We build machines for small workshops: a few lathes and mills, and two fitters at the bench. Customers who load presses and machine tools now ask us for a six-axis collaborative robot arm that works beside people.

1. Carry 12 kg, with its centre of mass up to 100 mm from the centre of the tool face, at a reach of 1300 mm from the shoulder axis to the tool axis.
2. Base and wrist axes turn a full turn each way, shoulder and elbow at least 130° each way.
3. Speeds of at least 100°/s at base and shoulder, 130°/s at the elbow and 160°/s at the wrist.
4. Return to a taught point within ±0.05 mm.
5. Weigh no more than 45 kg, so that two people can lift it.
6. Bolt upright to our plinth: four M10 threads on a 136 mm square. The foot and its panel connector take at most 200 × 200 mm.
7. Tools fit ISO 9409-1-50-4-M6. They need 24 V, at least 0.8 A, from an eight-pole M8 socket near the tool.
8. Run from our cabinet's 48 V DC supply, at 3 kW at most.
9. IP54, for coolant mist and dust. No cable outside the arm.
10. Feel contact with a person and stop. Hold the load when power fails. A trapped person must be freed without mains power.
11. A worn or failed part of a joint is replaced on its own, from outside, without scrapping the rest of the joint.
12. 200 arms a year, at a works cost of at most €9,000 each.
13. We can pay for four production moulds or dies at most. Castings and cut sheet come from jobbing suppliers. Our fitters have hand tools and an arbor press.

**Design reasoning**

## What 12 kg asks of each axis

The payload weighs 118 N. The tool face lies 167 mm along and 96 mm out from the wrist 1 axis, so 193 mm away. The brief's 100 mm makes that 293 mm. Stretched out, the shoulder's lever is 580 + 560 + 293 = 1433 mm, and the payload alone asks 118 × 1.433 = 169 N m. The links add about 150 N m, an estimate from a 40 kg mass budget.

| Axis | Needed, held level | Rated / peak | Brake holds |
|---|---|---|---|
| J1 base | acceleration only | 281 / 459 N m | 480 N m |
| J2 shoulder | about 320 N m | 420 / 600 | 640 |
| J3 elbow | about 155 | 281 / 459 | 480 |
| J4 wrist 1 | about 39 | 40 / 107 | 80 |
| J5 wrist 2 | about 24 | 40 / 107 | 80 |
| J6 tool | 118 × 0.1 = 12 | 16 / 37 | slips at 30 |

J1 swings roughly 45 kg m², so its peak torque gives 459 / 45 = 10 rad/s² and full speed in about 0.2 s.

## Layout choices

| Question | Taken | Alternative | Why it loses |
|---|---|---|---|
| Where the drives sit | one in each joint, links side by side | wrist motors behind the elbow, with shafts through the forearm | the shafts fill the forearm's middle, where the harness must run |
| Joint construction | motor and reducer as separate units | sealed joint modules | one worn gear scraps a module |
| Shoulder gear | size 40, 160:1 | size 32, as at base and elbow | rated 281 N m against 320 |
| Elbow gear | size 32 | size 40 | its gear set is 0.8 kg heavier, and the shoulder carries it |
| Housings | sand castings | die castings | seven dies against a limit of four |
| Long links | turned tubes bonded into castings | links cast in one | long cores and a pattern for each length |

The links are 580 and 560 mm. With the 167 mm of the wrist they reach 1307 mm.

## Three drives for five joints

Base and elbow share one drive. The shoulder has its own gear and output bearing, but takes the same 85 × 30 mm motor, brake, encoders and board. Both wrists share a small drive. The cost aim decides this: fewer kinds of motor and board, bought in larger lots.

At the shoulder the motor gives 3.6 N m × 160 × 0.74 = 426 N m, rated at 420. At base and elbow the gear limits the torque. The elbow's 150°/s is 25 rpm, or 3000 rpm at its motor.

In each of these joints a crossed-roller bearing carries load and tilt. Its tilt capacity is to be confirmed with the supplier. The gear ring is screwed through the housing's web into the bearing's outer ring. It has play in the housing and is centred with a gauge.

J6 must be flat. It has a 50 × 6 mm motor, a size 17 gear with its own output bearing, and a solenoid pin that catches a four-armed star. Two disc springs let the star slip, so that a stop at speed doesn't break the pin.

## Feeling contact, and letting go

In J1 to J5 one head reads two magnetic rings, on motor and output. J6 has an encoder on its motor only, so contact there must be felt from the motor's current, which is still to be worked out. The difference between the two rings shows the gear's wind-up, and so the torque. At 19 bits, one step at full reach is 2π × 1307 / 524,288 = 0.016 mm.

Spring-applied brakes hold J1 to J5 without power. A separate 48 V feed from a battery in the cabinet lifts one brake at a time with the motors dead. At the shoulder that would drop the arm on the person it should free. So helpers must first take its weight, 320 / 1.433 = 223 N at the payload, and a relay on each drive board shorts the motor's windings before it passes this feed on to the brake; how fast the arm then sinks, and how hard it is to raise, are to be worked out and tested.

## A harness that twists inside the joint

A steel tube runs from the output flange back through the rotor. At base and shoulder a PTFE liner leaves a 12 mm bore for a 6 mm and a 3 mm bundle, 9.2 mm side by side. A grommet grips them at one end and ties at the other.

Over a full turn the bus bundle, 3.1 mm off the axis, winds 19.5 mm round in 157 mm. It needs √(157² + 19.5²) − 157 = 1.2 mm more length. There is 3 mm of slack.

As far as the elbow, power runs through ten contacts each way: 3 A each at 30 A, and 6 A at a 60 A peak, which is also the limit of the foot's connector.

## Stiff tubes, and heat without a fan

The upper arm tube is 115 × 105 mm, the forearm tube 85 × 75 mm. At the 640 N m of the shoulder's brake, the upper tube's 112.9 mm spigot sees 640,000 × 56.5 / (2.01 × 10⁶) = 18 MPa, before the rise at its screw holes. Stiffness decides the diameters. With 320 N m along its whole 336 mm body the upper tube bends 0.1 mm.

A large board's bridge loses about 8 W (estimate). A gap pad and a 3 mm aluminium plate lead that to two ledges in the casting.

## Pieces, and what their processes ask

| Pieces | Material | Process and its demands |
|---|---|---|
| Foot, five housings, forearm corner | A356 | sand-cast with 2 mm stock; 3 mm fillets inside the housings, 1° draft on the foot; seats machined |
| Arm tubes, collars, output ring | 6061-T6 | turned, drilled |
| Wrist bracket | 6061-T6 | milled from extruded angle |
| Gear rings, motor adapters and housings, tool housing | 6061-T6 | turned |
| Tool flange | 7075-T6 | turned |
| Output flanges, cable tubes, rotor shafts | 42CrMo4 | turned; tubes and shafts ground |
| Tool shaft, rotor hub | stainless 303, brass | turned; non-magnetic round the encoder's magnet |
| Brake star | 301 spring steel | laser-cut |
| Heat plates; sheet lids | 1050; 5052 | laser-cut |
| Covers | PC-ABS | three moulds for five covers; 3.5 mm wall, 1° draft |
| Baffles, board carriers | PA12 | printed from powder, as four more moulds would pass the limit |
| Drive boards | FR4 | four layers, placed by machine |

Motors, gears, bearings, brakes, encoders, seals, connectors, J6's drive and screws are bought.

## Building it from the cover's end

1. Bond tubes, collars and castings in a jig, and secure them with M4 screws.
2. Fit output bearing, gear ring, seal, and flange with cable tube and harness into each bare housing.
3. Build each motor on the bench with its adapter, bearings and brake.
4. Set the joint on its link and drive the link screws through the housing. Add gear, motor, encoders and board.
5. Work outward from the foot, and close the covers last. Their screws get no thread locker, which cracks PC-ABS.

For service the cover comes off first, the harness's ties are cut, and its contacts come out of their plugs. Board, carrier, heat plate, encoder parts and lock nut follow. The motor then slides out, and the gear after it.

## Check against the brief

| Need | Verdict |
|---|---|
| 1 Payload, reach | reach met, 1307 mm; rated torques cover the estimated loads but at J4, where about 1 N m spare is too little to show it: its load must be worked out from weighed parts, and a stronger motor fitted if it passes 40; to be tested |
| 2 Ranges | met: ±360° and ±150° by control, though below level the arm needs free space beside the plinth, and with the wrist folded back a tool can meet the forearm; harness life to be tested |
| 3 Speeds | 120, 110, 150 and 180°/s by the drives' ratings; the shoulder's load takes 320 × 1.92 / 0.74 = 830 W of its motor's 1000, but that the large motors reach 3000 rpm under load on 48 V isn't shown, and their supplier must confirm it |
| 4 ±0.05 mm | to be tested |
| 5 45 kg | about 40 kg by estimate; to be weighed |
| 6 Plinth | met: 136 mm square, 160 × 176 mm with connector |
| 7 Tool | met: ISO face, M8 socket, 24 V at 1 A |
| 8 Supply | 48 V; the motors' ratings add up to 3410 W, so the controller must cap the current at 60 A in peaks, 48 × 60 = 2880 W, and at the 30 A of the cabinet's fuse on average; the 3 kW limit to be tested |
| 9 IP54, cables inside | cables met; sealing to be tested |
| 10 Contact, holding, release | brakes exceed every static load; contact sensing at J6 is still to be worked out, and all sensing and release to be tested |
| 11 Separate repair | partly missed: at J1 to J5 motor unit, gear set and board change on their own, but a glued stator goes with its case, the brake sits behind an encoder ring glued to the shaft, and an output bearing needs the joint off its link; at J6 the stator and solenoid are glued in too, and part of the gear to the motor's shaft. The motor adapters must clamp the stators, and screws hold the encoder rings and J6's stator, solenoid and gear part, in place of glue; grip and cooling are to be worked out. Does the buyer accept taking a joint off its link for a new bearing? |
| 12 €9,000 | not costed, which quotes must settle before release; shared drives, sand castings and shared covers serve it |
| 13 Tooling | met: three moulds |

Trade-offs, and what the first two still need:
- There are no hard stops; the controller keeps the ranges. As it could fail, a separate safety-rated monitor in the cabinet cuts torque and drops the brakes when a joint leaves its range; the overrun, and what such a stop puts on the gears of J1 and J3 (brake 480 N m, peak 459), are to be tested. As that is over the peak, the gears' supplier must first allow it for emergency stops, or a brake under 459 / 120 = 3.8 N m go in.
- J6's gear has a peak of 37 N m. Pressed together by 0.38 mm, the disc springs would let the star slip only at 38 in a stop at speed. Pressed by 0.22 mm, they let it slip at 30, still 2.5 times the load's 12; as friction varies, the slip is to be measured.
- Two cover lugs hide screws at the shoulder's gear ring, which leaves fourteen of sixteen.
- The elbow casting has only 8 mm between bearing seat and tube socket.
- Centring the gear rings depends on the fitter's gauge.

The model below still lacks the clamped stators, the screwed encoder rings and J6's screws, which need 11 asks for. No arm is released without them.

design.py (build123d, millimetres) builds the pieces and their assembly, and ends with product, the parts list, where each made piece names the folder of its shop programs. Part 1 of 3:

FILE: design.py
"""Six-axis collaborative arm, 12 kg at 1300 mm."""

import math
from types import SimpleNamespace as Sizes

from build123d import *


# ---- Links and pose ----
FOOT_HEIGHT = 72
UPPER_ARM = 580
FOREARM = 560
UPPER_ARM_LEAN = 2  # backward from plumb
ELBOW_BEND = 101  # from straight
WRIST_PITCH = 75
BRACKET_SWING = 27

# ---- Fits and fasteners ----
EDGE = 0.5  # lead-in chamfer
EDGE_BREAK = 0.4  # on cut edges that a hand meets
SLIP = 0.03  # a pilot's clearance, and a dowel's in the piece that comes off it
GEAR_FIT = 0.015  # clearance of a pilot that centres a strain wave set
TIGHT = 0.02  # a press fit's interference
TUBE_TIGHT = 0.04  # that of a cable tube in its flange
BOND = 0.1  # clearance of a glued spigot
CUP_PIN_PLAY, TOOL_PIN_PLAY = 0.1, 0.05  # of a bought gear's pins in their flange, so that any gear fits any flange
DOWEL_POSITION = 0.02  # the zone in which a link's dowel holes lie, from its pilot
SEAM = 1  # gap between two links
STOCK = 2  # machining stock on castings
CAST_FILLET = 3
BOLTS = 8  # screws in a bolt circle, unless a drive says otherwise
HALF_STEP = 180 / BOLTS
POINT = 140  # drill point
PITCH = {3: 0.5, 4: 0.7, 5: 0.8, 6: 1, 8: 1.25, 10: 1.5}
CLEAR = {2.2: 2.4, 3: 3.4, 4: 4.5, 5: 5.5, 6: 6.6, 8: 9, 10: 11}
HEAD = {3: 5.5, 4: 7, 5: 8.5, 6: 10, 8: 13, 10: 16}
KEY = {3: 2.5, 4: 3, 5: 4, 6: 5, 8: 6, 10: 8}
COUNTERBORE = {3: 6, 4: 8, 5: 10, 6: 11}
SINK = 2.24  # ISO 10642 head, in diameters
CIRCLIP = {14: Sizes(groove=13.4, width=1.1, thick=1, outside=17.6),  # DIN 471
           22: Sizes(groove=21, width=1.3, thick=1.2, outside=26.5),
           28: Sizes(groove=26.6, width=1.6, thick=1.5, outside=33)}

# ---- Joint drives ----
# z runs from the driven link's face into the housing
FLANGE_DISC, FLANGE_SPIGOT, SEAL_WIDTH = 8, 4, 8
GEAR_SPIGOT, GEAR_NOSE = 3, 2
ADAPTER, ADAPTER_PILOT, MOTOR_FLANGE, MOTOR_BACK, MOTOR_BEARING, INPUT_SEAL = 9, 3, 6, 9, 7, 5
BRAKE, BRAKE_FLANGE, POST, POST_STUD, POSTS, HEAD_PIN, HEAD_PIN_IN = 15, 3, 20, 8, 4, (3, 30), 5
HEAD_SLOT = 1  # travel of the encoder head's second dowel
BOARD, CARRIER, CARRIER_RING, BOARD_SCREW = 1.6, 6, 2, (3, 5)
CORD, GROOVE, AIR_GAP, CODE_RING, TUBE_BEARING, NUT_PITCH = 1.5, 1.15, 0.7, 3, 4, 1
WAVE_SPRING, SHIM = 0.5, 0.3  # the shim is chosen so that the gear's thrust flattens the spring after 0.1
WAVE_KEY, KEY_SEAT, KEY_WAY = (3, 10), 1.8, 1.4  # DIN 6885 A 3x3, a small one for the hollow shaft; depths in shaft and hub
LUG_NOTCH, LUG_NOTCH_AT = 14, 65.5  # lets the shoulder's motor flange pass the cover's lugs
SEAT_WALL = 10  # cast between an output bearing's seat and the core of a tube's socket


def stacked(j):
    """Adds the height of each layer of a drive to its sizes."""
    j.bearing_z = FLANGE_DISC + 1
    j.web_z = j.bearing_z + j.bearing_width
    j.ring_z = j.web_z + j.web
    j.cup_z = j.web_z + 2
    j.gear_z = j.ring_z + j.ring
    j.adapter_z = j.gear_z + j.gear_width
    j.journal_z = j.adapter_z - 1
    j.wave_z = j.journal_z - j.wave_width
    j.hub_z = j.journal_z - j.wave_seat
    j.shaft_start = j.hub_z - j.shaft_nose
    j.key_z = j.journal_z - j.wave_seat / 2
    j.motor_z = j.adapter_z + ADAPTER
    j.front_z = j.motor_z + 1
    j.stack_z = j.front_z + MOTOR_BEARING + j.stack_gap
    j.wall_z = j.stack_z + j.stack + j.winding + 1
    j.rear_z = j.wall_z - WAVE_SPRING - SHIM
    j.brake_z = j.wall_z + MOTOR_BACK
    j.shaft_end = j.brake_z + BRAKE + 3.5
    j.reader_z = j.brake_z + BRAKE_FLANGE + POST
    j.code_z = j.reader_z - AIR_GAP
    j.tube_end = j.code_z + j.nut[1] + 0.7
    j.board_z = j.reader_z + BOARD + CARRIER
    j.board_top = j.board_z + BOARD
    return j


LARGE = stacked(Sizes(  # base and elbow: size 32 strain wave set, 85 x 30 motor
    name="Large", size=32, ratio=120, rated=281, peak=459,
    pilot=40, link_wall=14, link_circle=70, link_screw=(6, 30), dowel=(8, 16), dowel_radius=43, dowel_angles=(0, 135),
    seal=100, bearing_bore=55, bearing_split=87, bearing=120, bearing_width=15, case_circle=105, case_screw=(5, 30),
    web=8, web_bore=96, ring=18, ring_d=120, ring_bore=90, lug_angles=(),
    gear=110, gear_pilot=90, gear_circle=100, gear_width=20, gear_screw=(5, 45), gear_bolts=16,
    cup=82, boss=52, boss_bore=26, boss_height=5, cup_circle=40, cup_screw=(8, 16), cup_pin=(5, 10), cup_pin_circle=45,
    wave_width=14, wave_seat=20, wave_hub=38,
    motor=91, stator=85, rotor=52, rotor_bore=42, stack=30, stack_gap=3, winding=7, motor_screw=(4, 12),
    journal=30, journal_bearing=42, shim_bore=30, shaft=28, shaft_nose=7, flat=13, shaft_bore=21,
    tube=20, tube_bore=14, tube_spigot=18, tube_seal=(26, 4), tube_journal=17, tube_bearing=23, tube_flat=7.9, nut=(28, 5),
    post_circle=82, brake_disc=60, lead_radius=36, lead_hole=10, motor_ring=56, output_ring=40,
    board=116, board_stretch=0, board_back=48, board_hole=13, hole_ends=(-19, 26), upright=False, notch=24,
    inner_mouth=38, outer_mouth=34, bus_inlet=(-5, -28), wrist_outlet=(7.5, -29), power_lane=0.8, thin_lane=(3, -2.7), power_arch=8, thin_arch=4,
    clips=((60.5, -6.5), (58, 17.5)), contacts=10, power_rise=3.7, power=6, lead=3, lead_cores=(-1, 0, 1), lead_pitch=6.5, lead_rise=4, lead_plug=14, lead_apart=20,
    grams=dict(inner=380, outer=620, circular=520, flex=130, wave=240, stator=600, rotor=175, brake=340, disc=60)))
HEAVY = stacked(Sizes(**vars(LARGE) | dict(  # shoulder: size 40 strain wave set, with the large drive's motor, brake, encoders and board
    name="Shoulder", size=40, ratio=160, rated=420, peak=600,
    link_circle=82, dowel_radius=49,
    seal=110, bearing_bore=65, bearing_split=100, bearing=130, case_circle=120, case_screw=(5, 35),
    web_bore=111, ring=22, ring_d=135, ring_bore=105, lug_angles=(34, -34),
    gear=135, gear_pilot=108, gear_circle=120, gear_width=25, gear_screw=(6, 55),
    cup=102, boss=64, boss_bore=32, boss_height=6, cup_circle=50, cup_screw=(10, 20), cup_pin=(6, 12), cup_pin_circle=56, wave_width=17,
    grams=dict(inner=470, outer=610, circular=980, flex=260, wave=460))))
SMALL = stacked(Sizes(  # wrist 1 and wrist 2: size 20 strain wave set, 50 x 14 motor
    name="Small", size=20, ratio=100, rated=40, peak=107,
    pilot=25, link_wall=10, link_circle=45, link_screw=(4, 25), dowel=(4, 12), dowel_radius=28, dowel_angles=(0,),
    seal=65, bearing_bore=35, bearing_split=58, bearing=80, bearing_width=12, case_circle=70, case_screw=(3, 20),
    web=6, web_bore=60, ring=11, ring_d=80, ring_bore=54, lug_angles=(),
    gear=70, gear_pilot=54, gear_circle=62, gear_width=14, gear_screw=(3, 35), gear_bolts=16,
    cup=51, boss=32, boss_bore=16, boss_height=4, cup_circle=24, cup_screw=(5, 12), cup_pin=None,
    wave_width=9, wave_seat=12, wave_hub=30,
    motor=56, stator=50, rotor=35, rotor_bore=29, stack=14, stack_gap=5.5, winding=4.5, motor_screw=(3, 12),
    journal=25, journal_bearing=37, shim_bore=26, shaft=22, shaft_nose=5.5, flat=10.2, shaft_bore=15,
    tube=14, tube_bore=9, tube_spigot=12, tube_seal=(20, 3), tube_journal=12, tube_bearing=18, tube_flat=5.4, nut=(22, 4),
    post_circle=48, brake_disc=37, lead_radius=21.7, lead_hole=4.5, motor_ring=41, output_ring=31,
    board=70, board_stretch=16, board_back=44, board_hole=14, upright=True, inner_mouth=20, outer_mouth=19.3, notch=0,
    clips=((37.5, -6.5), (37.5, 6.5)), contacts=2, power_rise=9.9, power=3, lead=3, lead_cores=(0,), lead_pitch=3.5, lead_rise=3, lead_plug=10, lead_apart=14.5,
    grams=dict(inner=135, outer=205, circular=150, flex=45, wave=85, stator=100, rotor=32, brake=120, disc=20)))
LARGE.kin, HEAVY.kin, SMALL.kin = LARGE, LARGE, SMALL  # whose motor a drive takes
BUS, THIN_LEAD, WIRE = 3, 2, 1  # the bus and stop cores; brake and encoder leads; the solenoid's wires
PLUG_IN = 7  # how far the plug of a motor, or of the wrists' supply, enters its socket
SIGNAL_RISE, SIGNAL_PLUG, POWER_PLUG = 2.2, 3, 7.7  # JST GH and Molex Micro-Fit 3.0: height of the wires, and what a mated plug stands out

# ---- The harness twists inside a liner, between a grommet in the output flange and a tie on the board carrier
LINER_WALL, LINER_PLAY, GROMMET_END, GROMMET_TIGHT, GROMMET_SLIT, BUNDLE_GAP = 1, 0.1, 8, 0.4, 0.4, 0.2
HAT = Sizes(wall=1.5, gap=0.5, lip=0.3, flare=1.2)  # the carrier's roof over the tube's end; its lip stands inside the liner's bore
TONGUE = Sizes(length=6, thick=2.5, nib=(2, 1), rise=5)  # what a bundle is tied to
TIE = Sizes(width=2.5, thick=1, head=(3.5, 4.5, 4.5), inset=0.7)

# ---- A large board's bridge sheds its heat through a gap pad and a plate into two ledges of the housing
GAP_PAD = Sizes(width=14, length=44, free=2, fitted=1.5, x=-25)
HEAT_PLATE = Sizes(sheet=3, inner=-17.5, root=40, pins=(-32.5, 11.5), leads=(-52, 22.5), corner=1.5, play=0.3, spacer_hole=7, screw=(3, 10), screw_inset=3.1)
LEDGE = Sizes(width=8.5, height=8, cutter=12, skim=0.5, gate=136, gate_at=10)  # the gate lets the shoulder's wide rings pass

# ---- Covers: the outline is a circle of d about the axis, drawn out by bulge away from the branch ----
VENT_COVER = Sizes(d=148, bulge=16, depth=24, slant=0, edge=12, housing_wall=4.5, screw=(4, 12), seat=3.5, screw_inset=9,
                   screw_angles=HEAVY.lug_angles[:1], slots=7, slot=3, slot_first=-15, slot_pitch=9.3, panel_inset=13, panel_end=-23, panel_depth=1.5,
                   ribs=(0, 110, -110), ledge=(122, 160), ledge_screws=(134, 154))  # angles of ribs and ledges
ELBOW_COVER = Sizes(d=150, bulge=23, depth=24, slant=0, edge=12, housing_wall=4.5, screw=(4, 12), seat=3.5, screw_inset=9,
                    screw_angles=(39, 141), slots=5, slot=5, slot_first=2, slot_pitch=9.3, panel_inset=14, panel_end=-13, panel_depth=1.5,
                    ribs=(0, 95, -95), ledge=(101, 130), ledge_screws=(106, 125))
WRIST_COVER = Sizes(d=94, bulge=24, depth=22, slant=8, edge=6, housing_wall=4, screw=(3, 10), seat=3, screw_inset=7,
                    screw_angles=(42, 138), slots=0, panel_inset=14, panel_end=None, panel_depth=1,
                    ribs=(0, 110, -110), ledge=None)
DIMPLE, DIMPLE_INSET, DIMPLE_ANGLE = (4, 1.8), 5.5, 64  # beside a wrist cover's screws
SLOT_WRAP = 14  # how far the slots reach down the sides
DRAFT, RIB_DRAFT = 1, 0.6
SHUT_OFF = 4  # lean of the inner wall behind the slots, where the mould's blades shut on its core
COVER_WALL, SEAL_GROOVE, SEAL_CORD, SEAL_DEPTH = 3.5, (0.8, 2.7), 2, 1.35
BAFFLE, BAFFLE_POST, BAFFLE_POST_PITCH, WINDOWS, VENT_WINDOW, MEMBRANE = 3.5, 4, 20, 5, (5, 74), (46, 80, 1.5)
RIB, RIB_GAP, LIP = (2.2, 2.5), 0.8, 3
LUG_LENGTH, LUG_THREAD = 20, 12
CROWN_SCREW, CROWN_SINK, CROWN_DROP = (2.2, 13), 2, 14
CROWN_TAB, CROWN_PAD = (7.5, 5.3), (12, 1.5)

# ---- Housings: x points along the branch; the skin swells from neck to cover outline between the two heights of swell ----
BASE = Sizes(drive=LARGE, cover=VENT_COVER, length=200, neck=132, swell=(30, 45), branch=126, branch_z=66, branch_end=82, carries=HEAVY, blend=6)
SHOULDER = Sizes(drive=HEAVY, cover=VENT_COVER, length=200, neck=140, swell=(12, 25), branch=144, branch_z=82, branch_end=106, carries=None, blend=10,
                 socket=134, socket_depth=26, socket_chamfer=0, socket_screw=20)
ELBOW = Sizes(drive=LARGE, cover=ELBOW_COVER, length=192, neck=140, swell=(2, 18), branch=136, branch_z=74, branch_end=98, carries=None, blend=4,
              socket=113, socket_depth=30, socket_chamfer=8, socket_screw=16)
WRIST_1 = Sizes(drive=SMALL, cover=WRIST_COVER, length=188, neck=90, swell=(15, 25), branch=91, branch_z=90, branch_end=76, carries=None, blend=4,
                socket=83, socket_depth=28, socket_chamfer=2, socket_screw=8, plug_angles=(180,))
WRIST_2 = Sizes(drive=SMALL, cover=WRIST_COVER, length=168, neck=92, swell=(22, 32), branch=86, branch_z=90, branch_end=72, carries=SMALL, blend=3, plug_angles=(-40, 40))
CORNER = Sizes(carries=LARGE, branch=122, branch_z=-62, branch_end=80, wall=5, mitre_round=14, socket=112, socket_depth=24, socket_screw=25)
SOCKET_SCREW, SOCKET_SCREW_IN, SOCKET_SCREW_SPREAD = 4, 13, 25
GREASE_PLUG, GREASE_Z = (4, 4), 12

# ---- Tubes and collars ----
UPPER_TUBE, UPPER_TUBE_BORE = 115, 105
FORE_TUBE, FORE_TUBE_BORE = 85, 75
SHOULDER_COLLAR = Sizes(lip=149, lip_height=6, waist=128, waist_height=18, top=122, height=40)
FORE_COLLAR = Sizes(lip=122, lip_height=5, top=100, height=22)
UPPER_LANE = 35  # the harness enters the upper arm this far off its axis, past the shoulder's gear

# ---- Foot ----
FOOT, FOOT_PLATE, FOOT_CORNER, FOOT_FILLET, FOOT_HOLLOW = 160, 14, 6, 7, 116
FOOT_BOLT, FOOT_BOLT_SQUARE, FOOT_SPOT = (10, 25), 136, (19, 1.5)
FOOT_DOWEL, FOOT_DOWEL_AT = 8, (72, 49)
FOOT_LID, FOOT_LID_PLAY, FOOT_LID_SHEET, FOOT_LID_RECESS, FOOT_LID_CIRCLE, FOOT_LID_SCREW = 136, 0.5, 2.5, 3, 124, (3, 8)
FOOT_LOOP = 35  # the harness's slack
HOOD, HOOD_HEIGHT, HOOD_ROUND, HOOD_FACE = 76, 50, 10, 82
PLUG, PLUG_Z, PLUG_FLANGE, PLUG_SHROUD, PLUG_WINDOW, PLUG_BACK = (74, 47, 9), 25, 4, (48, 34, 10), (42, 26), 18
PLUG_HOLES, PLUG_SCREW = (57, 28), (3, 10)

# ---- Output ring and bracket ----
RING_UPPER, RING_WAIST, RING_LOWER = (88, 10), (72, 13), (80, 25)  # diameter, and depth at which it ends
RING_SPIGOT, RING_CIRCLE, RING_SCREW, RING_DOWEL_RADIUS, RING_PIN_HOLES = (40, 3), 64, (6, 16), 30, (-70, -100)
PRY_SLOT, PRY_SLOT_AT = 2.5, 35
BRACKET_WIDTH, BRACKET_ARM, BRACKET_LEG, BRACKET_REACH, BRACKET_DROP, TOOL_DROP = 84, 14, 15, 62, 91, 52
CABLE_BORE, CABLE_WELL, CHANNEL, CHANNEL_TOP, POCKET_CORNER = 9, 11.5, 18, 50, 3.5
CHANNEL_LID_SHEET, CHANNEL_LID_START, CHANNEL_LID_HOLES, CHANNEL_LID_SCREW = 1.5, 16, ((46, 38), (46, -38), (22, -38)), (3, 6)
BAY, BAY_SPUR = (14, 68), (30, 12)  # room for J6's plugs under the lid, and for the tool socket's lead
TOOL_SOCKET = Sizes(x=26, z=-7, thread=8, pitch=0.5, length=7, flats=10, flange=2.5, nose=7.5, height=7)  # M8, 8 poles, IEC 61076-2-104

# ---- Tool drive ----
# z runs outward from the bracket's face
TOOL = Sizes(d=76, pocket=54, pocket_depth=13, spigot=3, housing=10, web=3, gear_pilot=50, circle=70, screw=(3, 30), screw_sink=3.2, bevel=3,
             stator=50, stack=6, winding=3, rotor=30, hub=24, hub_bore=20, boss=18, journal=6, stub=5, journal_bearing=13, bearing_width=5,
             shaft_head=9, shaft_collar=11, shaft_start=-10, shaft_end=18, magnet=(6, 2.5),
             star=44, star_root=24, star_arm=(4, 1.5), star_arms=4, star_bore=14, star_sheet=0.8, clip_edge=0.9,
             cup=44, wave_z=12, gear_top=18.5, bearing_split=58, bearing_top=25.5, face=26, flange_pilot=40, flange_screw=(3, 8), flange_sink=4.5, flange_pin=(4, 8),
             solenoid=(10, 10, 16), solenoid_depth=12.5, solenoid_radius=28.5, solenoid_angle=-45, plunger=3, stroke=4, ratio=100, rated=16, peak=37)
# Two nested disc springs, as sold for preloading ball bearings, press with 128 N: the star slips at 0.3 N m, 30 N m at the flange
CLUTCH_SPRING = Sizes(outside=23.7, bore=14.3, thick=0.4, free=0.9, fitted=0.68, count=2)
ISO_FLANGE = Sizes(d=63, height=8, circle=50, thread=6, recess=31.5, recess_depth=6.2, dowel=6)  # ISO 9409-1-50-4-M6

CENTRE_UP = (Align.CENTER, Align.CENTER, Align.MIN)


# ======== Features ========
def steps(z, *lands):
    """(radius, z) corners of a stepped surface from z upward; a land is (diameter, z at its end)."""
    corners = []
    for d, end in lands:
        corners += [(d / 2, z), (d / 2, end)]
        z = end
    return corners


def profile(outside, inside, edge=EDGE):
    """The closed half section of a round piece, with its square outer corners chamfered."""
    loop, corners = outside + inside[::-1], []
    for before, here, after in zip(loop[-1:] + loop, loop, loop[1:] + loop[:1]):
        come, go = Vector(here) - Vector(before), Vector(after) - Vector(here)
        if edge and here[0] > 0 and come.normalized().cross(go.normalized()).Z > 0.99 and min(come.length, go.length) > 0.2:
            c = min(edge, 0.4 * come.length, 0.4 * go.length)
            corners += [(p.X, p.Y) for p in (Vector(here) - come.normalized() * c, Vector(here) + go.normalized() * c)]
        else:
            corners.append(here)
    return corners


def half_section(corners):
    return Face(Wire.make_polygon([(r, 0, z) for r, z in corners]))


def ring_section(outer, bore, z, height, edge=0.3):
    return half_section(profile(steps(z, (outer, z + height)), steps(z, (bore, z + height)), edge))


def polar(radius, angle):
    return radius * math.cos(math.radians(angle)), radius * math.sin(math.radians(angle))


def circle_of(d, count=BOLTS, start=0):
    return [polar(d / 2, start + 360 * k / count) for k in range(count)]


def link_places(j):
    return circle_of(j.link_circle, start=HALF_STEP)


def dowel_places(j):
    return [polar(j.dowel_radius, angle) for angle in j.dowel_angles]


def gear_places(j):
    return circle_of(j.gear_circle, j.gear_bolts)


def case_places(j):
    """Between the gear's screws, but for those that a cover's lug hides from the driver."""
    step = 360 / j.gear_bolts
    return [polar(j.case_circle / 2, a) for a in (step * (k + 0.5) - 180 for k in range(j.gear_bolts)) if all(abs(a - lug) > step / 2 for lug in j.lug_angles)]


def motor_screw_places(j):
    return circle_of(j.gear_circle, 2, 90 + 180 / j.gear_bolts)


def holes(kind, d, depth, points, face, counterbore=0, through=False, tip=POINT, pitch=None):
    """Holes that go into face, against its normal. kind: plain, clear (for a screw of d), tapped or reamed; a blind tapped hole is drilled deeper."""
    pitch = pitch or PITCH.get(d, 0)
    drill = {"plain": d, "reamed": d, "clear": CLEAR.get(d), "tapped": d - pitch}[kind]
    drill_depth = depth + (2.5 * pitch if kind == "tapped" and not through else 0)
    return Sizes(kind=kind, d=d, pitch=pitch, depth=depth, drill=drill, drill_depth=drill_depth, points=points, face=face, counterbore=counterbore, through=through, tip=tip)


def drill(*sets):
    """Cuts sets of holes into the piece that is being built."""
    for h in sets:
        lands = [(h.drill, -h.depth)] if h.drill_depth > h.depth else []
        lands += [(h.d if h.kind == "tapped" else h.drill, -h.counterbore)] + ([(COUNTERBORE[h.d], 0)] if h.counterbore else [])
        tip = 0 if h.through else h.drill / 2 / math.tan(math.radians(h.tip / 2))
        tool = Solid.revolve(half_section([(0, -h.drill_depth - tip), *steps(-h.drill_depth, *lands), (0, 0)]), 360, Axis.Z)
        add([h.face.location * Pos(x, y) * tool for x, y in h.points], mode=Mode.SUBTRACT)


def turned(corners, sets=()):
    with BuildPart() as part:
        revolve(half_section(corners), Axis.Z)
        drill(*sets)
    return part.part


def top(z):
    return Plane.XY.offset(z)


def bottom(z):
    return Plane((0, 0, z), x_dir=(1, 0, 0), z_dir=(0, 0, -1))


def radial(radius, angle, z):
    return Plane((*polar(radius, angle), z), x_dir=(0, 0, 1), z_dir=(*polar(1, angle), 0))


def d_section(d, flat, z):
    """A bore with a flat on its +x side."""
    with BuildSketch(top(z)) as sketch:
        Circle(d / 2)
        split(bisect_by=Plane.YZ.offset(flat), keep=Keep.BOTTOM)
    return sketch.sketch


def oval(c, inset, z):
    with BuildSketch(top(z)) as sketch:
        with Locations((-c.bulge / 2, 0)):
            SlotCenterToCenter(c.bulge, c.d - 2 * inset)
    return sketch.sketch


def link_holes(j, face):
    """What a joint's output flange is screwed to: a bolt circle and its dowels."""
    return [holes("tapped", j.link_screw[0], j.link_wall + 2.5 * PITCH[j.link_screw[0]], link_places(j), face),
            holes("reamed", j.dowel[0], j.dowel[1] / 2 + 1.5, dowel_places(j), face)]


def lead_in_bore(d, depth, face, past=0):
    """A bore into face, with its lead-in chamfer."""
    corners = [(0, -depth), (d / 2, -depth), (d / 2, -EDGE), (d / 2 + EDGE + past, past), (0, past)]
    return face.location * Solid.revolve(half_section(corners), 360, Axis.Z)


# ======== Cast housings ========
def branch_face(h):
    return Plane((h.branch_end, 0, h.branch_z), x_dir=(0, 0, 1), z_dir=(1, 0, 0))


def rim(c, face_z=0, lift=0):
    """The plane in which a cover meets its housing."""
    return Plane((-c.bulge / 2, 0, face_z - c.depth + lift), x_dir=(1, 0, math.tan(math.radians(c.slant))), z_dir=(-math.tan(math.radians(c.slant)), 0, 1))


def rim_height(c, x):
    return -c.depth + (x + c.bulge / 2) * math.tan(math.radians(c.slant))


def cover_screws(c):
    """x, y and outward angle of each cover screw."""
    spots = [(*polar(c.d / 2 - c.screw_inset, side * a), side * a) for a in c.screw_angles for side in (1, -1)]
    return [(x - c.bulge * (x < 0), y, a) for x, y, a in spots]


def lug_section(c, z, more=0):
    width = COUNTERBORE[c.screw[0]] + 2 + 2 * more
    with BuildSketch(top(z)) as sketch:
        for x, y, angle in cover_screws(c):
            with Locations(Pos(x, y) * Rot(0, 0, angle) * Pos(c.screw_inset / 2, 0)):
                SlotCenterToCenter(c.screw_inset, width)
    return sketch.sketch


def in_bulge(c, radius, angle):
    """A point at radius and angle from the centre of the outline's back."""
    x, y = polar(radius, angle)
    return x - c.bulge, y


def ledge_wall(c):
    """Radius to which the wall is skimmed over a ledge."""
    return c.d / 2 - c.housing_wall + LEDGE.skim


def ledge_z(j):
    return j.board_z - GAP_PAD.fitted - HEAT_PLATE.sheet


def ledge_section(c, z, width):
    with BuildSketch(top(z)) as sketch:
        with Locations((-c.bulge, 0)):
            Circle(c.d / 2)
            Circle(c.d / 2 - c.housing_wall - width, mode=Mode.SUBTRACT)
        Polygon((-c.bulge, 0), *[in_bulge(c, c.d, angle) for angle in c.ledge], align=None, mode=Mode.INTERSECT)
        mirror(about=Plane.XZ)
    return sketch.sketch


def ledge_seats(c, z):
    """What the cutter sweeps over the two ledges."""
    with BuildSketch(top(z)) as sketch:
        with BuildLine(mode=Mode.PRIVATE):
            way = CenterArc((-c.bulge, 0), ledge_wall(c) - LEDGE.cutter / 2, c.ledge[0], c.ledge[1] - c.ledge[0])
        SlotArc(way, LEDGE.cutter)
        mirror(about=Plane.XZ)
    return sketch.sketch


def plate_screws(c):
    """x, y and outward angle of each of a heat plate's screws."""
    return [(*in_bulge(c, ledge_wall(c) - HEAT_PLATE.screw_inset, side * a), side * a) for a in c.ledge_screws for side in (1, -1)]


def ledge_holes(h):
    return holes("tapped", HEAT_PLATE.screw[0], LEDGE.height, [(x, y) for x, y, _ in plate_screws(h.cover)], top(ledge_z(h.drive)), through=True)


def flare(h, inset=0, lift=0):
    """Half section of a housing's neck and of the cone along which it swells; with lift, of the cone alone, so much higher."""
    low, high = (z + inset + lift for z in h.swell)
    neck, widest = h.neck / 2 - inset, h.cover.d / 2 + h.cover.bulge - inset
    start = [(0, low)] if lift else [(0, -20), (neck, -20)]
    return half_section([*start, (neck, low), (2 * widest - neck, 2 * high - low), (2 * widest - neck, h.length + 30), (0, h.length + 30)])


def barrel(h, inset, end):
    """A housing's body without its branch: a round neck that swells into the cover's outline."""
    low, high = (z + inset for z in h.swell)
    with BuildPart() as body:
        extrude(oval(h.cover, inset, -15), amount=end + 15)
        revolve(flare(h, inset), Axis.Z, mode=Mode.INTERSECT)
        fillet([e for e in body.edges() if low + 0.1 < e.bounding_box().min.Z and e.bounding_box().max.Z < high + 0.1], 4)
        if not inset and h.carries and h.branch_z - h.branch / 2 < high:
            fillet(body.edges().filter_by_position(Axis.Z, low - 0.01, low + 0.01).filter_by(GeomType.CIRCLE), 10)
    return body.part


def branch_rod(h, d, start, end):
    return Solid.make_cylinder(d / 2, end - start, branch_face(h).offset(start - h.branch_end))


def blended(h, body, branch):
    """Body and branch, with a fillet where they meet."""
    with BuildPart() as tee:
        add([body, branch])
        side = max(tee.faces().filter_by(GeomType.CYLINDER), key=lambda f: f.bounding_box().max.X)
        fillet([e for e in side.edges() if e.geom_type not in (GeomType.LINE, GeomType.CIRCLE)], h.blend)
    return tee.part


def housing_blank(h, stock=0):
    """The outside of a housing, with stock on its three machined ends. A tube's socket is wide, and its blend runs out on the swell."""
    body, branch = barrel(h, 0, h.length), branch_rod(h, h.branch, 0, h.branch_end + stock)
    with BuildPart() as blank:
        if h.carries:
            add(blended(h, body, branch))
        else:
            add(blended(h, extrude(oval(h.cover, 0, -15), amount=h.length + 15, mode=Mode.PRIVATE), branch))
            revolve(flare(h, lift=CAST_FILLET), Axis.Z, mode=Mode.INTERSECT)
            add([body, branch])
        split(bisect_by=rim(h.cover, h.length, stock), keep=Keep.BOTTOM)
        split(bisect_by=top(SEAM - stock), keep=Keep.TOP)
    return blank.part


def housing_room(h, past=1):
    """The cored inside of a housing, which runs past its three openings."""
    j, c, wall = h.drive, h.cover, h.cover.housing_wall
    floor = j.ring_z + STOCK
    land = h.carries.link_wall if h.carries else h.socket_depth + 3
    mouth = (h.carries.pilot if h.carries else h.socket) - 2 * STOCK
    with BuildPart() as room:
        extrude(oval(c, wall - 0.2, floor), amount=h.length)
        fillet(room.faces().sort_by(Axis.Z)[0].edges(), CAST_FILLET)
        add(barrel(h, wall, h.length + past), mode=Mode.INTERSECT)
        split(bisect_by=rim(c, h.length, past), keep=Keep.BOTTOM)
        extrude(lug_section(c, h.length + rim_height(c, -c.bulge - c.d / 2) - LUG_LENGTH), amount=3 * LUG_LENGTH + past, mode=Mode.SUBTRACT)
        if c.slots:
            add(Solid.make_cylinder(CROWN_PAD[0] / 2, wall + CROWN_PAD[1], crown(c, h.length).offset(-wall - CROWN_PAD[1])), mode=Mode.SUBTRACT)
        if c.ledge:
            extrude(ledge_section(c, ledge_z(j) - LEDGE.height, LEDGE.width), amount=LEDGE.height + STOCK, mode=Mode.SUBTRACT)
            extrude(ledge_section(c, ledge_z(j), STOCK - LEDGE.skim), amount=c.depth + past, mode=Mode.SUBTRACT)
        branch = branch_rod(h, h.branch - 2 * wall - 1, 0, h.branch_end - land)
        add(branch.fillet(CAST_FILLET, branch.faces().sort_by(Axis.X)[-1].edges()))
        add(branch_rod(h, mouth, h.branch_end - land - CAST_FILLET - 1, h.branch_end + past))
        split(bisect_by=top(floor), keep=Keep.TOP)
        if h.branch_z - mouth / 2 < floor:  # the part of the mouth that lies beside the output bearing
            add(branch_rod(h, mouth, j.bearing / 2 + SEAT_WALL, h.branch_end + past))
        with BuildSketch(Plane.XZ) as bores:
            Polygon((0, SEAM - past), *steps(SEAM - past, (j.bearing - 2 * STOCK, j.web_z - STOCK), (j.web_bore - 2 * STOCK, floor + 1)), (0, floor + 1), align=None)
            fillet(bores.vertices().group_by(Axis.X)[-1].sort_by(Axis.Y)[-1], CAST_FILLET)
        revolve(axis=Axis.Z)
    return room.part


def seat_section(j):
    """Bearing seat, gear ring pilot and the web's back face."""
    return [(0, SEAM), (j.bearing / 2 + EDGE, SEAM), *steps(SEAM + EDGE, (j.bearing, j.web_z), (j.web_bore, j.ring_z), (j.ring_d + 2, j.ring_z + STOCK + 2)), (0, j.ring_z + STOCK + 2)]


def web_holes(j):
    return holes("clear", j.case_screw[0], j.web, case_places(j), bottom(j.web_z), through=True)


def lug_holes(h):
    c = h.cover
    return [holes("tapped", c.screw[0], LUG_THREAD, [(x, y)], top(h.length + rim_height(c, x) + 0.5 * bool(c.slant))) for x, y, _ in cover_screws(c)]


def socket_screws(h):
    """Where the two screws that secure a bonded tube enter its socket; they lie on the side away from the covers."""
    side = [Vector(0, math.sin(a), -math.cos(a)) for a in (math.radians(s * SOCKET_SCREW_SPREAD) for s in (1, -1))]
    return [Plane(Vector(h.branch_end - SOCKET_SCREW_IN, 0, h.branch_z) + n * h.branch / 2, x_dir=(1, 0, 0), z_dir=n) for n in side]


def countersunk(d, depth, head=SINK):
    sink = (head * d - CLEAR[d]) / 2
    return Solid.revolve(half_section([(0, -depth), (CLEAR[d] / 2, -depth), (CLEAR[d] / 2, -sink), (head * d / 2, 0), (0, 0)]), 360, Axis.Z)


def crown(c, face_z=0):
    return radial(c.d / 2 + c.bulge, 180, face_z - c.depth - CROWN_DROP)


def grease_faces(h):
    return [radial(h.neck / 2, angle, GREASE_Z) for angle in h.plug_angles]


def side_holes(h):
    """For a large cover's crown screw, or a wrist's grease plugs."""
    if h.cover.slots:
        return [holes("clear", CROWN_SCREW[0], h.cover.housing_wall + CROWN_PAD[1] + 1, [(0, 0)], crown(h.cover, h.length), through=True)]
    return [holes("tapped", GREASE_PLUG[0], (h.neck - h.drive.bearing) / 2 + 1, [(0, 0)], face, through=True) for face in grease_faces(h)]


def machine_ledges(h):
    z = ledge_z(h.drive)
    extrude(ledge_seats(h.cover, z), amount=h.cover.depth, mode=Mode.SUBTRACT)
    if h.drive.lug_angles:
        add(Solid.make_cylinder(LEDGE.gate / 2, LEDGE.height + 1, Plane((-LEDGE.gate_at, 0, z - LEDGE.height - 1))), mode=Mode.SUBTRACT)
    drill(ledge_holes(h))


def machine_socket(h):
    add(lead_in_bore(h.socket, h.socket_depth, branch_face(h)), mode=Mode.SUBTRACT)
    add([p.location * countersunk(SOCKET_SCREW, (h.branch - h.socket) / 2 + 2) for p in socket_screws(h)], mode=Mode.SUBTRACT)


def housing(h):
    j = h.drive
    with BuildPart() as part:
        add(housing_blank(h))
        if not h.carries and h.socket_chamfer:
            chamfer(part.faces().sort_by(Axis.X)[-1].edges(), h.socket_chamfer)
        add(housing_room(h), mode=Mode.SUBTRACT)
        revolve(half_section(seat_section(j)), Axis.Z, mode=Mode.SUBTRACT)
        drill(web_holes(j), *lug_holes(h), *side_holes(h))
        if h.cover.ledge:
            machine_ledges(h)
        if h.cover.slots:
            add(crown(h.cover, h.length).location * countersunk(CROWN_SCREW[0], 3, CROWN_SINK), mode=Mode.SUBTRACT)
        if h.carries:
            add(lead_in_bore(h.carries.pilot, h.carries.link_wall + 1, branch_face(h)), mode=Mode.SUBTRACT)
            drill(*link_holes(h.carries, branch_face(h)))
        else:
            machine_socket(h)
    return part.part


def make_base_housing():
    return housing(BASE)


def make_shoulder_housing():
    return housing(SHOULDER)


def make_elbow_housing():
    return housing(ELBOW)


def make_wrist_1_housing():
    return housing(WRIST_1)


def make_wrist_2_housing():
    return housing(WRIST_2)


def mitred_bend(inset, face, end):
    """Two equal legs that meet in a rounded mitre: one up to z = face, one out to x = end."""
    h, r = CORNER, CORNER.branch / 2 - inset
    mitre = Plane((0, 0, h.branch_z), z_dir=(-1, 0, 1))
    upright = Solid.make_cylinder(r, face - h.branch_z + r + 1, top(h.branch_z - r - 1)).split(mitre, Keep.TOP)
    level = branch_rod(h, 2 * r, -r - 1, end).split(mitre, Keep.BOTTOM)
    with BuildPart() as bend:
        add([upright, level])
        with BuildSketch(Plane.XZ) as side:
            with Locations((-r - 1, h.branch_z - r - 1)):
                Rectangle(3 * h.branch, 3 * h.branch, align=(Align.MIN, Align.MIN))
            fillet(side.vertices().sort_by_distance((-h.branch, -2 * h.branch))[0], 3 * h.mitre_round - inset)
        extrude(amount=h.branch, both=True, taper=1.5, mode=Mode.INTERSECT)  # the round has draft
    return bend.part


def corner_room(past=1):
    h = CORNER
    with BuildPart() as room:
        add(mitred_bend(h.wall + STOCK, 0, h.branch_end + past))
        with Locations((-h.branch, 0, -h.carries.link_wall)):
            Box(h.branch + h.branch_end - h.socket_depth - 3, 2 * h.branch, h.branch, align=(Align.MIN, Align.CENTER, Align.MIN), mode=Mode.SUBTRACT)
        add(Solid.make_cylinder(h.carries.pilot / 2 - STOCK, h.carries.link_wall + 3 + past, top(-h.carries.link_wall - 3)))
    return room.part


def make_forearm_corner():
    h = CORNER
    with BuildPart() as part:
        add(mitred_bend(0, 0, h.branch_end))
        add(corner_room(), mode=Mode.SUBTRACT)
        add(lead_in_bore(h.carries.pilot, h.carries.link_wall + 1, top(0)), mode=Mode.SUBTRACT)
        drill(*link_holes(h.carries, top(0)))
        machine_socket(h)
    return part.part


# ======== Foot: x points to the connector ========
HOOD_PLANE = Plane((HOOD_FACE, 0, PLUG_Z), x_dir=(0, 1, 0), z_dir=(1, 0, 0))


def corners_of(width, height):
    return [(x * width / 2, y * height / 2) for x, y in ((1, 1), (-1, 1), (-1, -1), (1, -1))]


def foot_blank(stock=0):
    """The foot as cast, drafted 1 degree from its underside."""
    lean = math.tan(math.radians(1))
    with BuildPart() as blank:
        with BuildSketch(top(-stock)):
            RectangleRounded(FOOT + 2 * stock * lean, FOOT + 2 * stock * lean, FOOT_CORNER)
        extrude(amount=FOOT_PLATE + stock, taper=1)
        with Locations((0, 0, FOOT_PLATE)):
            Cone(BASE.neck / 2 + (FOOT_HEIGHT - FOOT_PLATE) * lean, BASE.neck / 2 - stock * lean, FOOT_HEIGHT - FOOT_PLATE + stock, align=CENTRE_UP)
        fillet(blank.edges().filter_by(GeomType.CIRCLE).filter_by_position(Axis.Z, FOOT_PLATE - 0.1, FOOT_PLATE + 0.1).sort_by(SortBy.LENGTH)[-1], FOOT_FILLET)
        with BuildSketch(Plane.YZ.offset(FOOT_HOLLOW / 4)) as hood:
            foot, head = HOOD / 2 + (HOOD_HEIGHT + stock) * lean, HOOD / 2
            Polygon((-foot, -stock), (foot, -stock), (head, HOOD_HEIGHT), (-head, HOOD_HEIGHT), align=None)
            fillet(hood.vertices().group_by(Axis.Y)[-1], HOOD_ROUND)
        extrude(amount=HOOD_FACE + stock - FOOT_HOLLOW / 4)
        ceiling = FOOT_HEIGHT - LARGE.link_wall
        narrow = FOOT_HOLLOW / 2 - 2 * ceiling * lean
        revolve(half_section([(0, -stock), (FOOT_HOLLOW / 2 + 2 * stock * lean, -stock), (narrow, ceiling), (0, ceiling)]), Axis.Z, mode=Mode.SUBTRACT)
        fillet(blank.edges().filter_by_position(Axis.Z, ceiling - 0.1, ceiling + 0.1).filter_by(GeomType.CIRCLE), 4)
    return blank.part


FOOT_BOLT_HOLES = holes("clear", FOOT_BOLT[0], FOOT_PLATE, corners_of(FOOT_BOLT_SQUARE, FOOT_BOLT_SQUARE), bottom(0), through=True)
FOOT_DOWEL_HOLES = holes("reamed", FOOT_DOWEL, FOOT_PLATE, [(FOOT_DOWEL_AT[0], s * FOOT_DOWEL_AT[1]) for s in (1, -1)], bottom(0), through=True)
FOOT_LID_HOLES = holes("tapped", FOOT_LID_SCREW[0], 7, circle_of(FOOT_LID_CIRCLE, 4, 45), bottom(FOOT_LID_RECESS))
PLUG_SCREW_HOLES = holes("tapped", PLUG_SCREW[0], 7.5, corners_of(*PLUG_HOLES), HOOD_PLANE)
WINDOW_DEPTH, WINDOW_ROUND = 31, 6.5


def make_foot():
    with BuildPart() as part:
        add(foot_blank())
        levels, hood_face = part.faces().sort_by(Axis.Z), part.faces().sort_by(Axis.X)[-1]
        chamfer([*levels[0].outer_wire().edges(), *levels[-1].edges(), *hood_face.edges().sort_by(Axis.Z)[1:]], EDGE_BREAK)
        add(lead_in_bore(LARGE.pilot, LARGE.link_wall + 1, top(FOOT_HEIGHT)), mode=Mode.SUBTRACT)
        Cylinder(FOOT_LID / 2, FOOT_LID_RECESS, align=CENTRE_UP, mode=Mode.SUBTRACT)
        with BuildSketch(HOOD_PLANE):
            RectangleRounded(*PLUG_WINDOW, WINDOW_ROUND)
        extrude(amount=-WINDOW_DEPTH, mode=Mode.SUBTRACT)
        with Locations(*[(x, y, FOOT_PLATE - FOOT_SPOT[1]) for x, y in FOOT_BOLT_HOLES.points]):
            Cylinder(FOOT_SPOT[0] / 2, FOOT_SPOT[1], align=CENTRE_UP, mode=Mode.SUBTRACT)
        drill(*link_holes(LARGE, top(FOOT_HEIGHT)), FOOT_BOLT_HOLES, FOOT_DOWEL_HOLES, FOOT_LID_HOLES, PLUG_SCREW_HOLES)
    return part.part


def make_foot_lid():
    with BuildPart() as part:
        Cylinder(FOOT_LID / 2 - FOOT_LID_PLAY, FOOT_LID_SHEET, align=CENTRE_UP)
        add([Pos(x, y, FOOT_LID_SHEET) * countersunk(FOOT_LID_SCREW[0], FOOT_LID_SHEET) for x, y in FOOT_LID_HOLES.points], mode=Mode.SUBTRACT)
    return part.part


def make_base_connector():
    with BuildPart() as part:
        with BuildSketch():
            RectangleRounded(*PLUG)
        extrude(amount=PLUG_FLANGE)
        with BuildSketch(top(PLUG_FLANGE)):
            RectangleRounded(*PLUG_SHROUD[:2], 5)
        extrude(amount=PLUG_SHROUD[2])
        with BuildSketch():
            RectangleRounded(PLUG_WINDOW[0] - 0.6, PLUG_WINDOW[1] - 0.6, WINDOW_ROUND)
        extrude(amount=-PLUG_BACK)
        with BuildSketch(top(PLUG_FLANGE + PLUG_SHROUD[2])):
            RectangleRounded(PLUG_SHROUD[0] - 6, PLUG_SHROUD[1] - 6, 3)
            with Locations((0, PLUG_SHROUD[1] / 2 - 3)):
                Rectangle(4, 4, mode=Mode.SUBTRACT)  # polarising key
            with GridLocations(8, 8, 5, 2):
                Circle(1.2, mode=Mode.SUBTRACT)  # contacts
        extrude(amount=-PLUG_SHROUD[2], mode=Mode.SUBTRACT)
        drill(holes("clear", PLUG_SCREW[0], PLUG_FLANGE, PLUG_SCREW_HOLES.points, top(PLUG_FLANGE), through=True))
    return part.part


# ======== Tubes and collars: z runs along the link from the joint that carries it ========
def along_link(h, x=0, flip=False):
    """From the coordinates of the tube in a housing's socket, which start at x, to those of the housing."""
    return Plane((x, 0, h.branch_z), x_dir=(0, 0, 1), z_dir=(-1 if flip else 1, 0, 0)).location


def tube_screws(h, d, length=0):
    """The socket screws' places on a tube or collar of diameter d; with length, those at the link's far end."""
    to_tube = along_link(h, length, bool(length)).inverse()
    return [Plane(to_tube * p.offset((d - h.branch) / 2).location) for p in socket_screws(h)]


UPPER = Sizes(d=UPPER_TUBE, bore=UPPER_TUBE_BORE, length=UPPER_ARM, near=SHOULDER, far=ELBOW, collar=SHOULDER_COLLAR)
FORE = Sizes(d=FORE_TUBE, bore=FORE_TUBE_BORE, length=FOREARM, near=CORNER, far=WRIST_1, collar=FORE_COLLAR)


def tube_profile(t):
    start, end = t.near.branch_end - t.near.socket_depth + 2, t.length - t.far.branch_end + t.far.socket_depth - 1
    spigot = t.far.socket - BOND
    return profile(steps(start, (spigot, t.near.branch_end + t.collar.height), (t.d, t.length - t.far.branch_end), (spigot, end)), steps(start, (t.bore, end)))


def tube_holes(t):
    faces = tube_screws(t.near, t.far.socket) + tube_screws(t.far, t.far.socket, t.length)
    return [holes("tapped", SOCKET_SCREW, (t.d - t.bore) / 2 + 1, [(0, 0)], p, through=True) for p in faces]


def make_upper_arm_tube():
    return turned(tube_profile(UPPER), tube_holes(UPPER))


def make_forearm_tube():
    return turned(tube_profile(FORE), tube_holes(FORE))


def collar_profile(t):
    c, face = t.collar, t.near.branch_end
    start, end = face - t.near.socket_depth + 1, face + c.height
    outside = steps(start, (t.near.socket - BOND, face), (c.lip, face + c.lip_height))
    if hasattr(c, "waist"):
        outside += [(c.lip / 2 - 3, face + c.lip_height + 2), (c.waist / 2, face + c.waist_height), (c.top / 2, end - 2), (c.top / 2 - 2, end)]
    else:
        outside += [(c.top / 2 + 2, face + c.lip_height), (c.top / 2, face + c.lip_height + 2), (c.top / 2, end - 2), (c.top / 2 - 2, end)]
    return profile(outside, steps(start, (t.far.socket, end)))


def collar_holes(t):
    return [holes("clear", SOCKET_SCREW, (t.near.socket - t.far.socket) / 2 + 1, [(0, 0)], p, through=True) for p in tube_screws(t.near, t.near.socket)]


def make_shoulder_collar():
    return turned(collar_profile(UPPER), collar_holes(UPPER))


def make_forearm_collar():
    return turned(collar_profile(FORE), collar_holes(FORE))


# ======== Moulded covers: the outer face is z = 0 ========
def drafted_oval(c, inset, z, depth, lean):
    """The outline at inset where it passes the rim, from z down by depth; it widens downward by lean degrees."""
    return extrude(oval(c, inset + (z + c.depth) * math.tan(math.radians(lean)), z), amount=-depth, taper=-lean, mode=Mode.PRIVATE)


def cap(c, inset):
    with BuildPart() as body:
        add(drafted_oval(c, inset, -inset, 2 * c.depth, DRAFT))
        fillet(body.edges().group_by(Axis.Z)[-1], c.edge - inset)
    return body.part


def hollow(c, inset):
    """A cover's inside, or a face that follows it at inset."""
    if not c.slots:
        return cap(c, inset)
    knee = SLOT_WRAP + 1
    outline = oval(c, inset + (c.depth - knee) * math.tan(math.radians(DRAFT)), -knee)
    with BuildPart() as body:
        extrude(outline, amount=knee - inset, taper=SHUT_OFF)
        fillet(body.edges().group_by(Axis.Z)[-1], c.edge - inset - 0.5)  # a little tighter, which keeps the wall even
        add(drafted_oval(c, inset, -knee, 2 * c.depth + inset - knee, DRAFT))
    return body.part


def rim_band(c, outer, inner, low, high):
    """A wall between two insets of the outline, from low to high above the rim."""
    with BuildPart() as band:
        extrude(oval(c, outer, 0), amount=-3 * c.depth)
        extrude(oval(c, inner, 0), amount=-3 * c.depth, mode=Mode.SUBTRACT)
        split(bisect_by=rim(c, lift=low), keep=Keep.TOP)
        split(bisect_by=rim(c, lift=high), keep=Keep.BOTTOM)
    return band.part


def screw_seat(c, x):
    """Depth at which a cover screw's head bears."""
    return rim_height(c, x) + c.seat


def slot_places(c):
    return [c.slot_first + k * c.slot_pitch for k in range(c.slots)]


def rib(c, angle):
    """Runs on below the rim, and centres the cover in the housing's mouth"""
    x, y = polar(c.d / 2, angle)
    x -= c.bulge * (x < 0)
    with BuildPart() as part:
        with BuildSketch(top(-COVER_WALL + 0.5)):
            with Locations(Pos(x, y) * Rot(0, 0, angle)):
                Rectangle(2 * (c.housing_wall + RIB_GAP + RIB[1]), RIB[0])
        extrude(amount=rim_height(c, x) + COVER_WALL - LIP, taper=RIB_DRAFT)
        in_cover, in_housing = cap(c, COVER_WALL - 0.5), drafted_oval(c, c.housing_wall + RIB_GAP, 0, 3 * c.depth, -RIB_DRAFT)
        add(in_cover.split(rim(c), Keep.TOP) + in_housing.split(rim(c), Keep.BOTTOM), mode=Mode.INTERSECT)
    return part.part


def cover_room(c):
    with BuildPart() as room:
        add(hollow(c, COVER_WALL))
        extrude(lug_section(c, 0, 0.6), amount=-2 * c.depth, taper=RIB_DRAFT, mode=Mode.SUBTRACT)
    return room.part


def crown_hole(c):
    return holes("plain", CROWN_SCREW[0] - 0.5, 15, [(0, 0)], crown(c), through=True)


def moulded_cover(c):
    with BuildPart() as part:
        add(cap(c, 0))
        add(cover_room(c), mode=Mode.SUBTRACT)
        split(bisect_by=rim(c), keep=Keep.TOP)
        add([rib(c, angle) for angle in c.ribs])
        add(rim_band(c, *SEAL_GROOVE, -1, SEAL_DEPTH), mode=Mode.SUBTRACT)
        with BuildSketch() as panel:
            add(oval(c, c.panel_inset, 0))
            if c.panel_end:
                split(bisect_by=Plane.YZ.offset(c.panel_end), keep=Keep.BOTTOM)
                fillet(panel.vertices().group_by(Axis.X)[-1], 3)
        extrude(amount=-c.panel_depth, mode=Mode.SUBTRACT)
        for x, y, _ in cover_screws(c):
            drill(holes("clear", c.screw[0], 2 * c.depth, [(x, y)], top(0), through=True))
            with BuildSketch(top(screw_seat(c, x))):
                with Locations((x, y)):
                    Circle(COUNTERBORE[c.screw[0]] / 2)
            extrude(amount=2 * c.depth, taper=-RIB_DRAFT, mode=Mode.SUBTRACT)
        if c.slots:
            with BuildSketch(Plane.XZ) as slots:
                with Locations(*[(x, 0) for x in slot_places(c)]):
                    Trapezoid(c.slot, SLOT_WRAP, 90 - DRAFT, rotation=180, align=(Align.CENTER, Align.MIN))
                fillet(slots.vertices().group_by(Axis.Y)[0], 0.4 * c.slot)
            extrude(amount=c.d, both=True, mode=Mode.SUBTRACT)
            with BuildSketch(top(0)):
                with Locations((c.housing_wall + CROWN_PAD[1] - c.d / 2 - c.bulge, 0)):
                    Rectangle(CROWN_TAB[1], CROWN_TAB[0], align=(Align.MIN, Align.CENTER))
            tab = extrude(amount=-c.depth - CROWN_DROP - 6, taper=RIB_DRAFT, mode=Mode.PRIVATE)
            add(tab & cap(c, COVER_WALL - 0.5))
        else:
            with BuildSketch(top(-DIMPLE[1])):
                with Locations(*[polar(c.d / 2 - DIMPLE_INSET, side * DIMPLE_ANGLE) for side in (1, -1)]):
                    Circle(DIMPLE[0] / 2)
            extrude(amount=DIMPLE[1], taper=-DRAFT, mode=Mode.SUBTRACT)
    return part.part


def cover(c):
    with BuildPart() as part:
        add(moulded_cover(c))
        if c.slots:
            drill(crown_hole(c))
    return part.part


def make_vented_cover():
    return cover(VENT_COVER)


def make_elbow_cover():
    return cover(ELBOW_COVER)


def make_wrist_cover():
    return cover(WRIST_COVER)


def grille_middle(c):
    return c.slot_first + (c.slots - 1) * c.slot_pitch / 2

def baffle(c):
    """A tray under the slots, whose windows a filter covers against dust and splashes; its posts are glued under the bars and carry them."""
    first, last = slot_places(c)[0] - c.slot / 2 - 1, slot_places(c)[-1] + c.slot / 2 + 1
    with BuildPart() as pocket:
        with Locations((first, 0, 0)):
            Box(last - first, 2 * c.d, SLOT_WRAP + 1, align=(Align.MIN, Align.CENTER, Align.MAX))
        add(hollow(c, COVER_WALL + BAFFLE - 1.2), mode=Mode.SUBTRACT)
        with Locations(((first + last) / 2, 0, 0)), GridLocations(c.slot_pitch, BAFFLE_POST_PITCH, c.slots - 1, 5):
            Box(BAFFLE_POST, BAFFLE_POST, SLOT_WRAP, align=(Align.CENTER, Align.CENTER, Align.MAX), mode=Mode.SUBTRACT)
    with BuildPart() as part:
        with Locations((first - 1.5, 0, 0)):
            Box(last - first + 3, 2 * c.d, SLOT_WRAP + 3, align=(Align.MIN, Align.CENTER, Align.MAX))
        add(hollow(c, COVER_WALL + 0.1), mode=Mode.INTERSECT)
        add([hollow(c, COVER_WALL + BAFFLE), pocket.part], mode=Mode.SUBTRACT)
        with BuildSketch():
            with Locations((grille_middle(c), 0)), GridLocations(c.slot_pitch, 0, WINDOWS, 1):
                RectangleRounded(*VENT_WINDOW, 2)
        extrude(amount=-2 * BAFFLE - COVER_WALL, mode=Mode.SUBTRACT)
    return part.part


def make_vent_baffle():
    return baffle(VENT_COVER)


def make_elbow_baffle():
    return baffle(ELBOW_COVER)


def make_vent_membrane():
    with BuildPart() as part:
        with BuildSketch():
            RectangleRounded(*MEMBRANE[:2], 3)
        extrude(amount=-MEMBRANE[2])
    return part.part


def make_cover_seal(c):
    with BuildPart() as part:
        way = rim_band(c, sum(SEAL_GROOVE) / 2, 10, SEAL_DEPTH / 2, 5).faces().filter_by(GeomType.PLANE).sort_by(Axis.Z)[0].outer_wire()
        with BuildSketch(Plane(way @ 0, z_dir=way % 0)):
            Circle(SEAL_CORD / 2)
        sweep(path=way)
    return part.part


# ======== Pieces of a drive ========
# All lie inside the housings
TUBE_START = 2


def output_flange_profile(j):
    end = j.cup_z + GEAR_SPIGOT
    outside = steps(-FLANGE_SPIGOT, (j.pilot - SLIP, 0), (j.seal, FLANGE_DISC), (j.bearing_split - 4, j.bearing_z), (j.bearing_bore - GEAR_FIT, j.cup_z), (j.boss_bore - GEAR_FIT, end))
    return profile(outside, [(j.tube_bore / 2 + 2, -FLANGE_SPIGOT), *steps(-1, (j.tube_bore, TUBE_START), (j.tube_spigot, end))])


def cup_pin_holes(j, z, play=0):
    """For the two pins that are tight in a large flexspline and have play in the flange. The screws' friction bears the peak torque (459 N m at size 32, 600 at 40); the pins catch a slip in a crash."""
    return [holes("reamed", j.cup_pin[0] + play, j.cup_pin[1] / 2 + 1.5 * bool(play), circle_of(j.cup_pin_circle, 2, HALF_STEP), top(z), through=not play)] if j.cup_pin else []


def output_flange_holes(j):
    d, length = j.cup_screw
    return [holes("clear", j.link_screw[0], j.bearing_z, link_places(j), top(j.bearing_z), through=True),
            holes("reamed", j.dowel[0] + SLIP, j.bearing_z, dowel_places(j), top(j.bearing_z), through=True),
            holes("tapped", d, length - j.boss_height + 2 * PITCH[d], circle_of(j.cup_circle), top(j.cup_z)), *cup_pin_holes(j, j.cup_z, CUP_PIN_PLAY)]


def gear_ring_profile(j):
    """It has play in the housing, and is centred on the output bearing's bore with a gauge before its screws are tightened."""
    start = j.ring_z - j.web + 2
    narrow = [(j.ring_bore, j.gear_z - GEAR_SPIGOT - 1)] * (j.ring_bore < j.gear_pilot)
    return profile(steps(start, (j.web_bore - 2 * SLIP, j.ring_z), (j.ring_d, j.gear_z)), steps(start, *narrow, (j.gear_pilot, j.gear_z)))


def gear_ring_holes(j):
    d, length = j.gear_screw
    grip = j.gear_width + ADAPTER + MOTOR_FLANGE
    return [holes("clear", j.case_screw[0], j.ring, case_places(j), top(j.gear_z), counterbore=j.case_screw[0] + 0.5, through=True),
            holes("tapped", d, length - grip + 2 * PITCH[d], gear_places(j), top(j.gear_z))]


def adapter_profile(j):
    """The input seal goes in from the gear's side, and the front bearing from the motor's."""
    end, seat = j.front_z + MOTOR_BEARING, j.journal_bearing - TIGHT
    inside = steps(j.adapter_z, (j.gear_pilot, j.adapter_z + GEAR_NOSE + GROOVE), (j.journal_bearing, j.motor_z), (j.journal_bearing - 4, j.front_z), (seat, end))
    return profile(steps(j.adapter_z, (j.gear, j.motor_z), (j.stator - SLIP, j.motor_z + ADAPTER_PILOT), (j.journal_bearing + 8, end)), inside)


def adapter_holes(j):
    return [holes("clear", j.gear_screw[0], ADAPTER, gear_places(j), top(j.motor_z), through=True),
            holes("tapped", j.motor_screw[0], ADAPTER, motor_screw_places(j), top(j.motor_z), through=True)]


def lug_notches(j, z, depth):
    """Half holes in the rim of a flange that starts at z, for the lugs that it must pass."""
    return holes("plain", LUG_NOTCH, depth, [polar(LUG_NOTCH_AT, angle) for angle in j.lug_angles], bottom(z), through=True)


def motor_housing_profile(j):
    inside = steps(j.motor_z, (j.stator, j.stack_z + j.stack), (j.stator - 2, j.wall_z), (j.journal_bearing, j.wall_z + MOTOR_BEARING), (j.journal_bearing - 4, j.brake_z))
    return profile(steps(j.motor_z, (j.gear, j.motor_z + MOTOR_FLANGE), (j.motor, j.brake_z)), inside)


def post_places(j):
    return circle_of(j.post_circle, POSTS, 45)


def head_pin_places(j):
    return circle_of(j.post_circle, 2, 90)


def motor_housing_holes(j):
    flange = bottom(j.motor_z)
    return [holes("clear", j.gear_screw[0], MOTOR_FLANGE, gear_places(j), flange, through=True),
            holes("clear", j.motor_screw[0], MOTOR_FLANGE, [(x, -y) for x, y in motor_screw_places(j)], flange, through=True),
            holes("tapped", 3, POST_STUD - BRAKE_FLANGE + 1, post_places(j), top(j.brake_z)),
            holes("reamed", HEAD_PIN[0], HEAD_PIN_IN + 1.5, head_pin_places(j), top(j.brake_z)),
            holes("plain", j.lead_hole, MOTOR_BACK, [(-j.lead_radius, 0)], top(j.brake_z), through=True)]


def rotor_shaft_profile(j, grind=0):
    """Its nose holds the seal that runs on the cable tube, and its tail the tube's bearing. The wave generator's seat is ground in one holding with the journals."""
    seat, shoulder = j.journal + TIGHT / 2 + 2 * grind, j.journal + 3
    outside = steps(j.shaft_start, (j.shaft - GEAR_FIT + 2 * grind, j.journal_z), (seat, j.front_z + MOTOR_BEARING), (shoulder, j.stack_z - 2), (j.rotor_bore + 3, j.stack_z),
                    (j.rotor_bore - SLIP, j.stack_z + j.stack), (shoulder, j.rear_z), (seat, j.rear_z + MOTOR_BEARING), (j.shaft - SLIP, j.shaft_end))
    inside = steps(j.shaft_start, (j.tube_seal[0], j.shaft_start + j.tube_seal[1]), (j.shaft_bore, j.shaft_end - TUBE_BEARING - 0.5), (j.tube_bearing, j.shaft_end))
    return profile(outside, inside, 0.3)


def clip_groove(d, z):
    """Diameter, start and end of the groove for a circlip whose outer face lies at z."""
    return CIRCLIP[d].groove, z, z + CIRCLIP[d].width


def wave_clip_z(j):
    return j.hub_z - CIRCLIP[j.shaft].thick - 0.05


def cut_groove(d, start, end):
    revolve(ring_section(d + 3, d, start, end - start, 0), Axis.Z, mode=Mode.SUBTRACT)


def cut_flat(flat, start, end):
    add(Solid.make_box(5, 4 * flat, end - start, Plane((flat, -2 * flat, start))), mode=Mode.SUBTRACT)


def key_outline(j):
    with BuildSketch(radial(j.shaft / 2 - KEY_SEAT, 0, j.key_z)) as outline:
        SlotOverall(WAVE_KEY[1], WAVE_KEY[0])
    return outline.sketch


def rotor_shaft(j):
    with BuildPart() as part:
        revolve(half_section(rotor_shaft_profile(j)), Axis.Z)
        cut_groove(*clip_groove(j.shaft, wave_clip_z(j)))
        extrude(key_outline(j), amount=WAVE_KEY[0], mode=Mode.SUBTRACT)
        cut_flat(j.flat, j.brake_z + 1, j.shaft_end)  # for the brake disc and the encoder ring
    return part.part


def tube_lands(j):
    """Diameter and end of a cable tube's three ground lands: for the flange, the seal, and the bearing and code ring."""
    return [(j.tube_spigot + TUBE_TIGHT, j.cup_z + GEAR_SPIGOT + 1), (j.tube - 0.1, j.shaft_end - TUBE_BEARING), (j.tube_journal - TIGHT / 2, j.tube_end)]


def cable_tube_profile(j):
    return profile(steps(TUBE_START, *tube_lands(j)), steps(TUBE_START, (j.tube_bore, j.tube_end)), 0.3)


def cable_tube(j):
    """Its tail is threaded for the lock nut that clamps code ring and bearing against the shoulder."""
    with BuildPart() as part:
        revolve(half_section(cable_tube_profile(j)), Axis.Z)
        cut_flat(j.tube_flat, j.shaft_end + 0.3, j.tube_end)
    return part.part


GUIDE_DROP, GUIDE_HEIGHT, SPACER_ROOM, CARRIER_FEET = 20, 6, 6.2, [(-9, 31), (-9, -31)]


def trunk_sizes(j):
    """Diameter, side (y), socket height and plug length of the power and of the bus bundle."""
    return [(j.power, 1, j.board_top + j.power_rise, POWER_PLUG), (BUS, -1, j.board_top + SIGNAL_RISE * (1 + j.upright), SIGNAL_PLUG)]


def bend_radius(d):
    return 3 * d + 0.1


def bundles_width(size):
    return size.power + BUNDLE_GAP + BUS


def in_tube(size):
    """y of the power and of the bus bundle, which lie side by side about a joint's axis."""
    return (bundles_width(size) - size.power) / 2, (BUS - bundles_width(size)) / 2
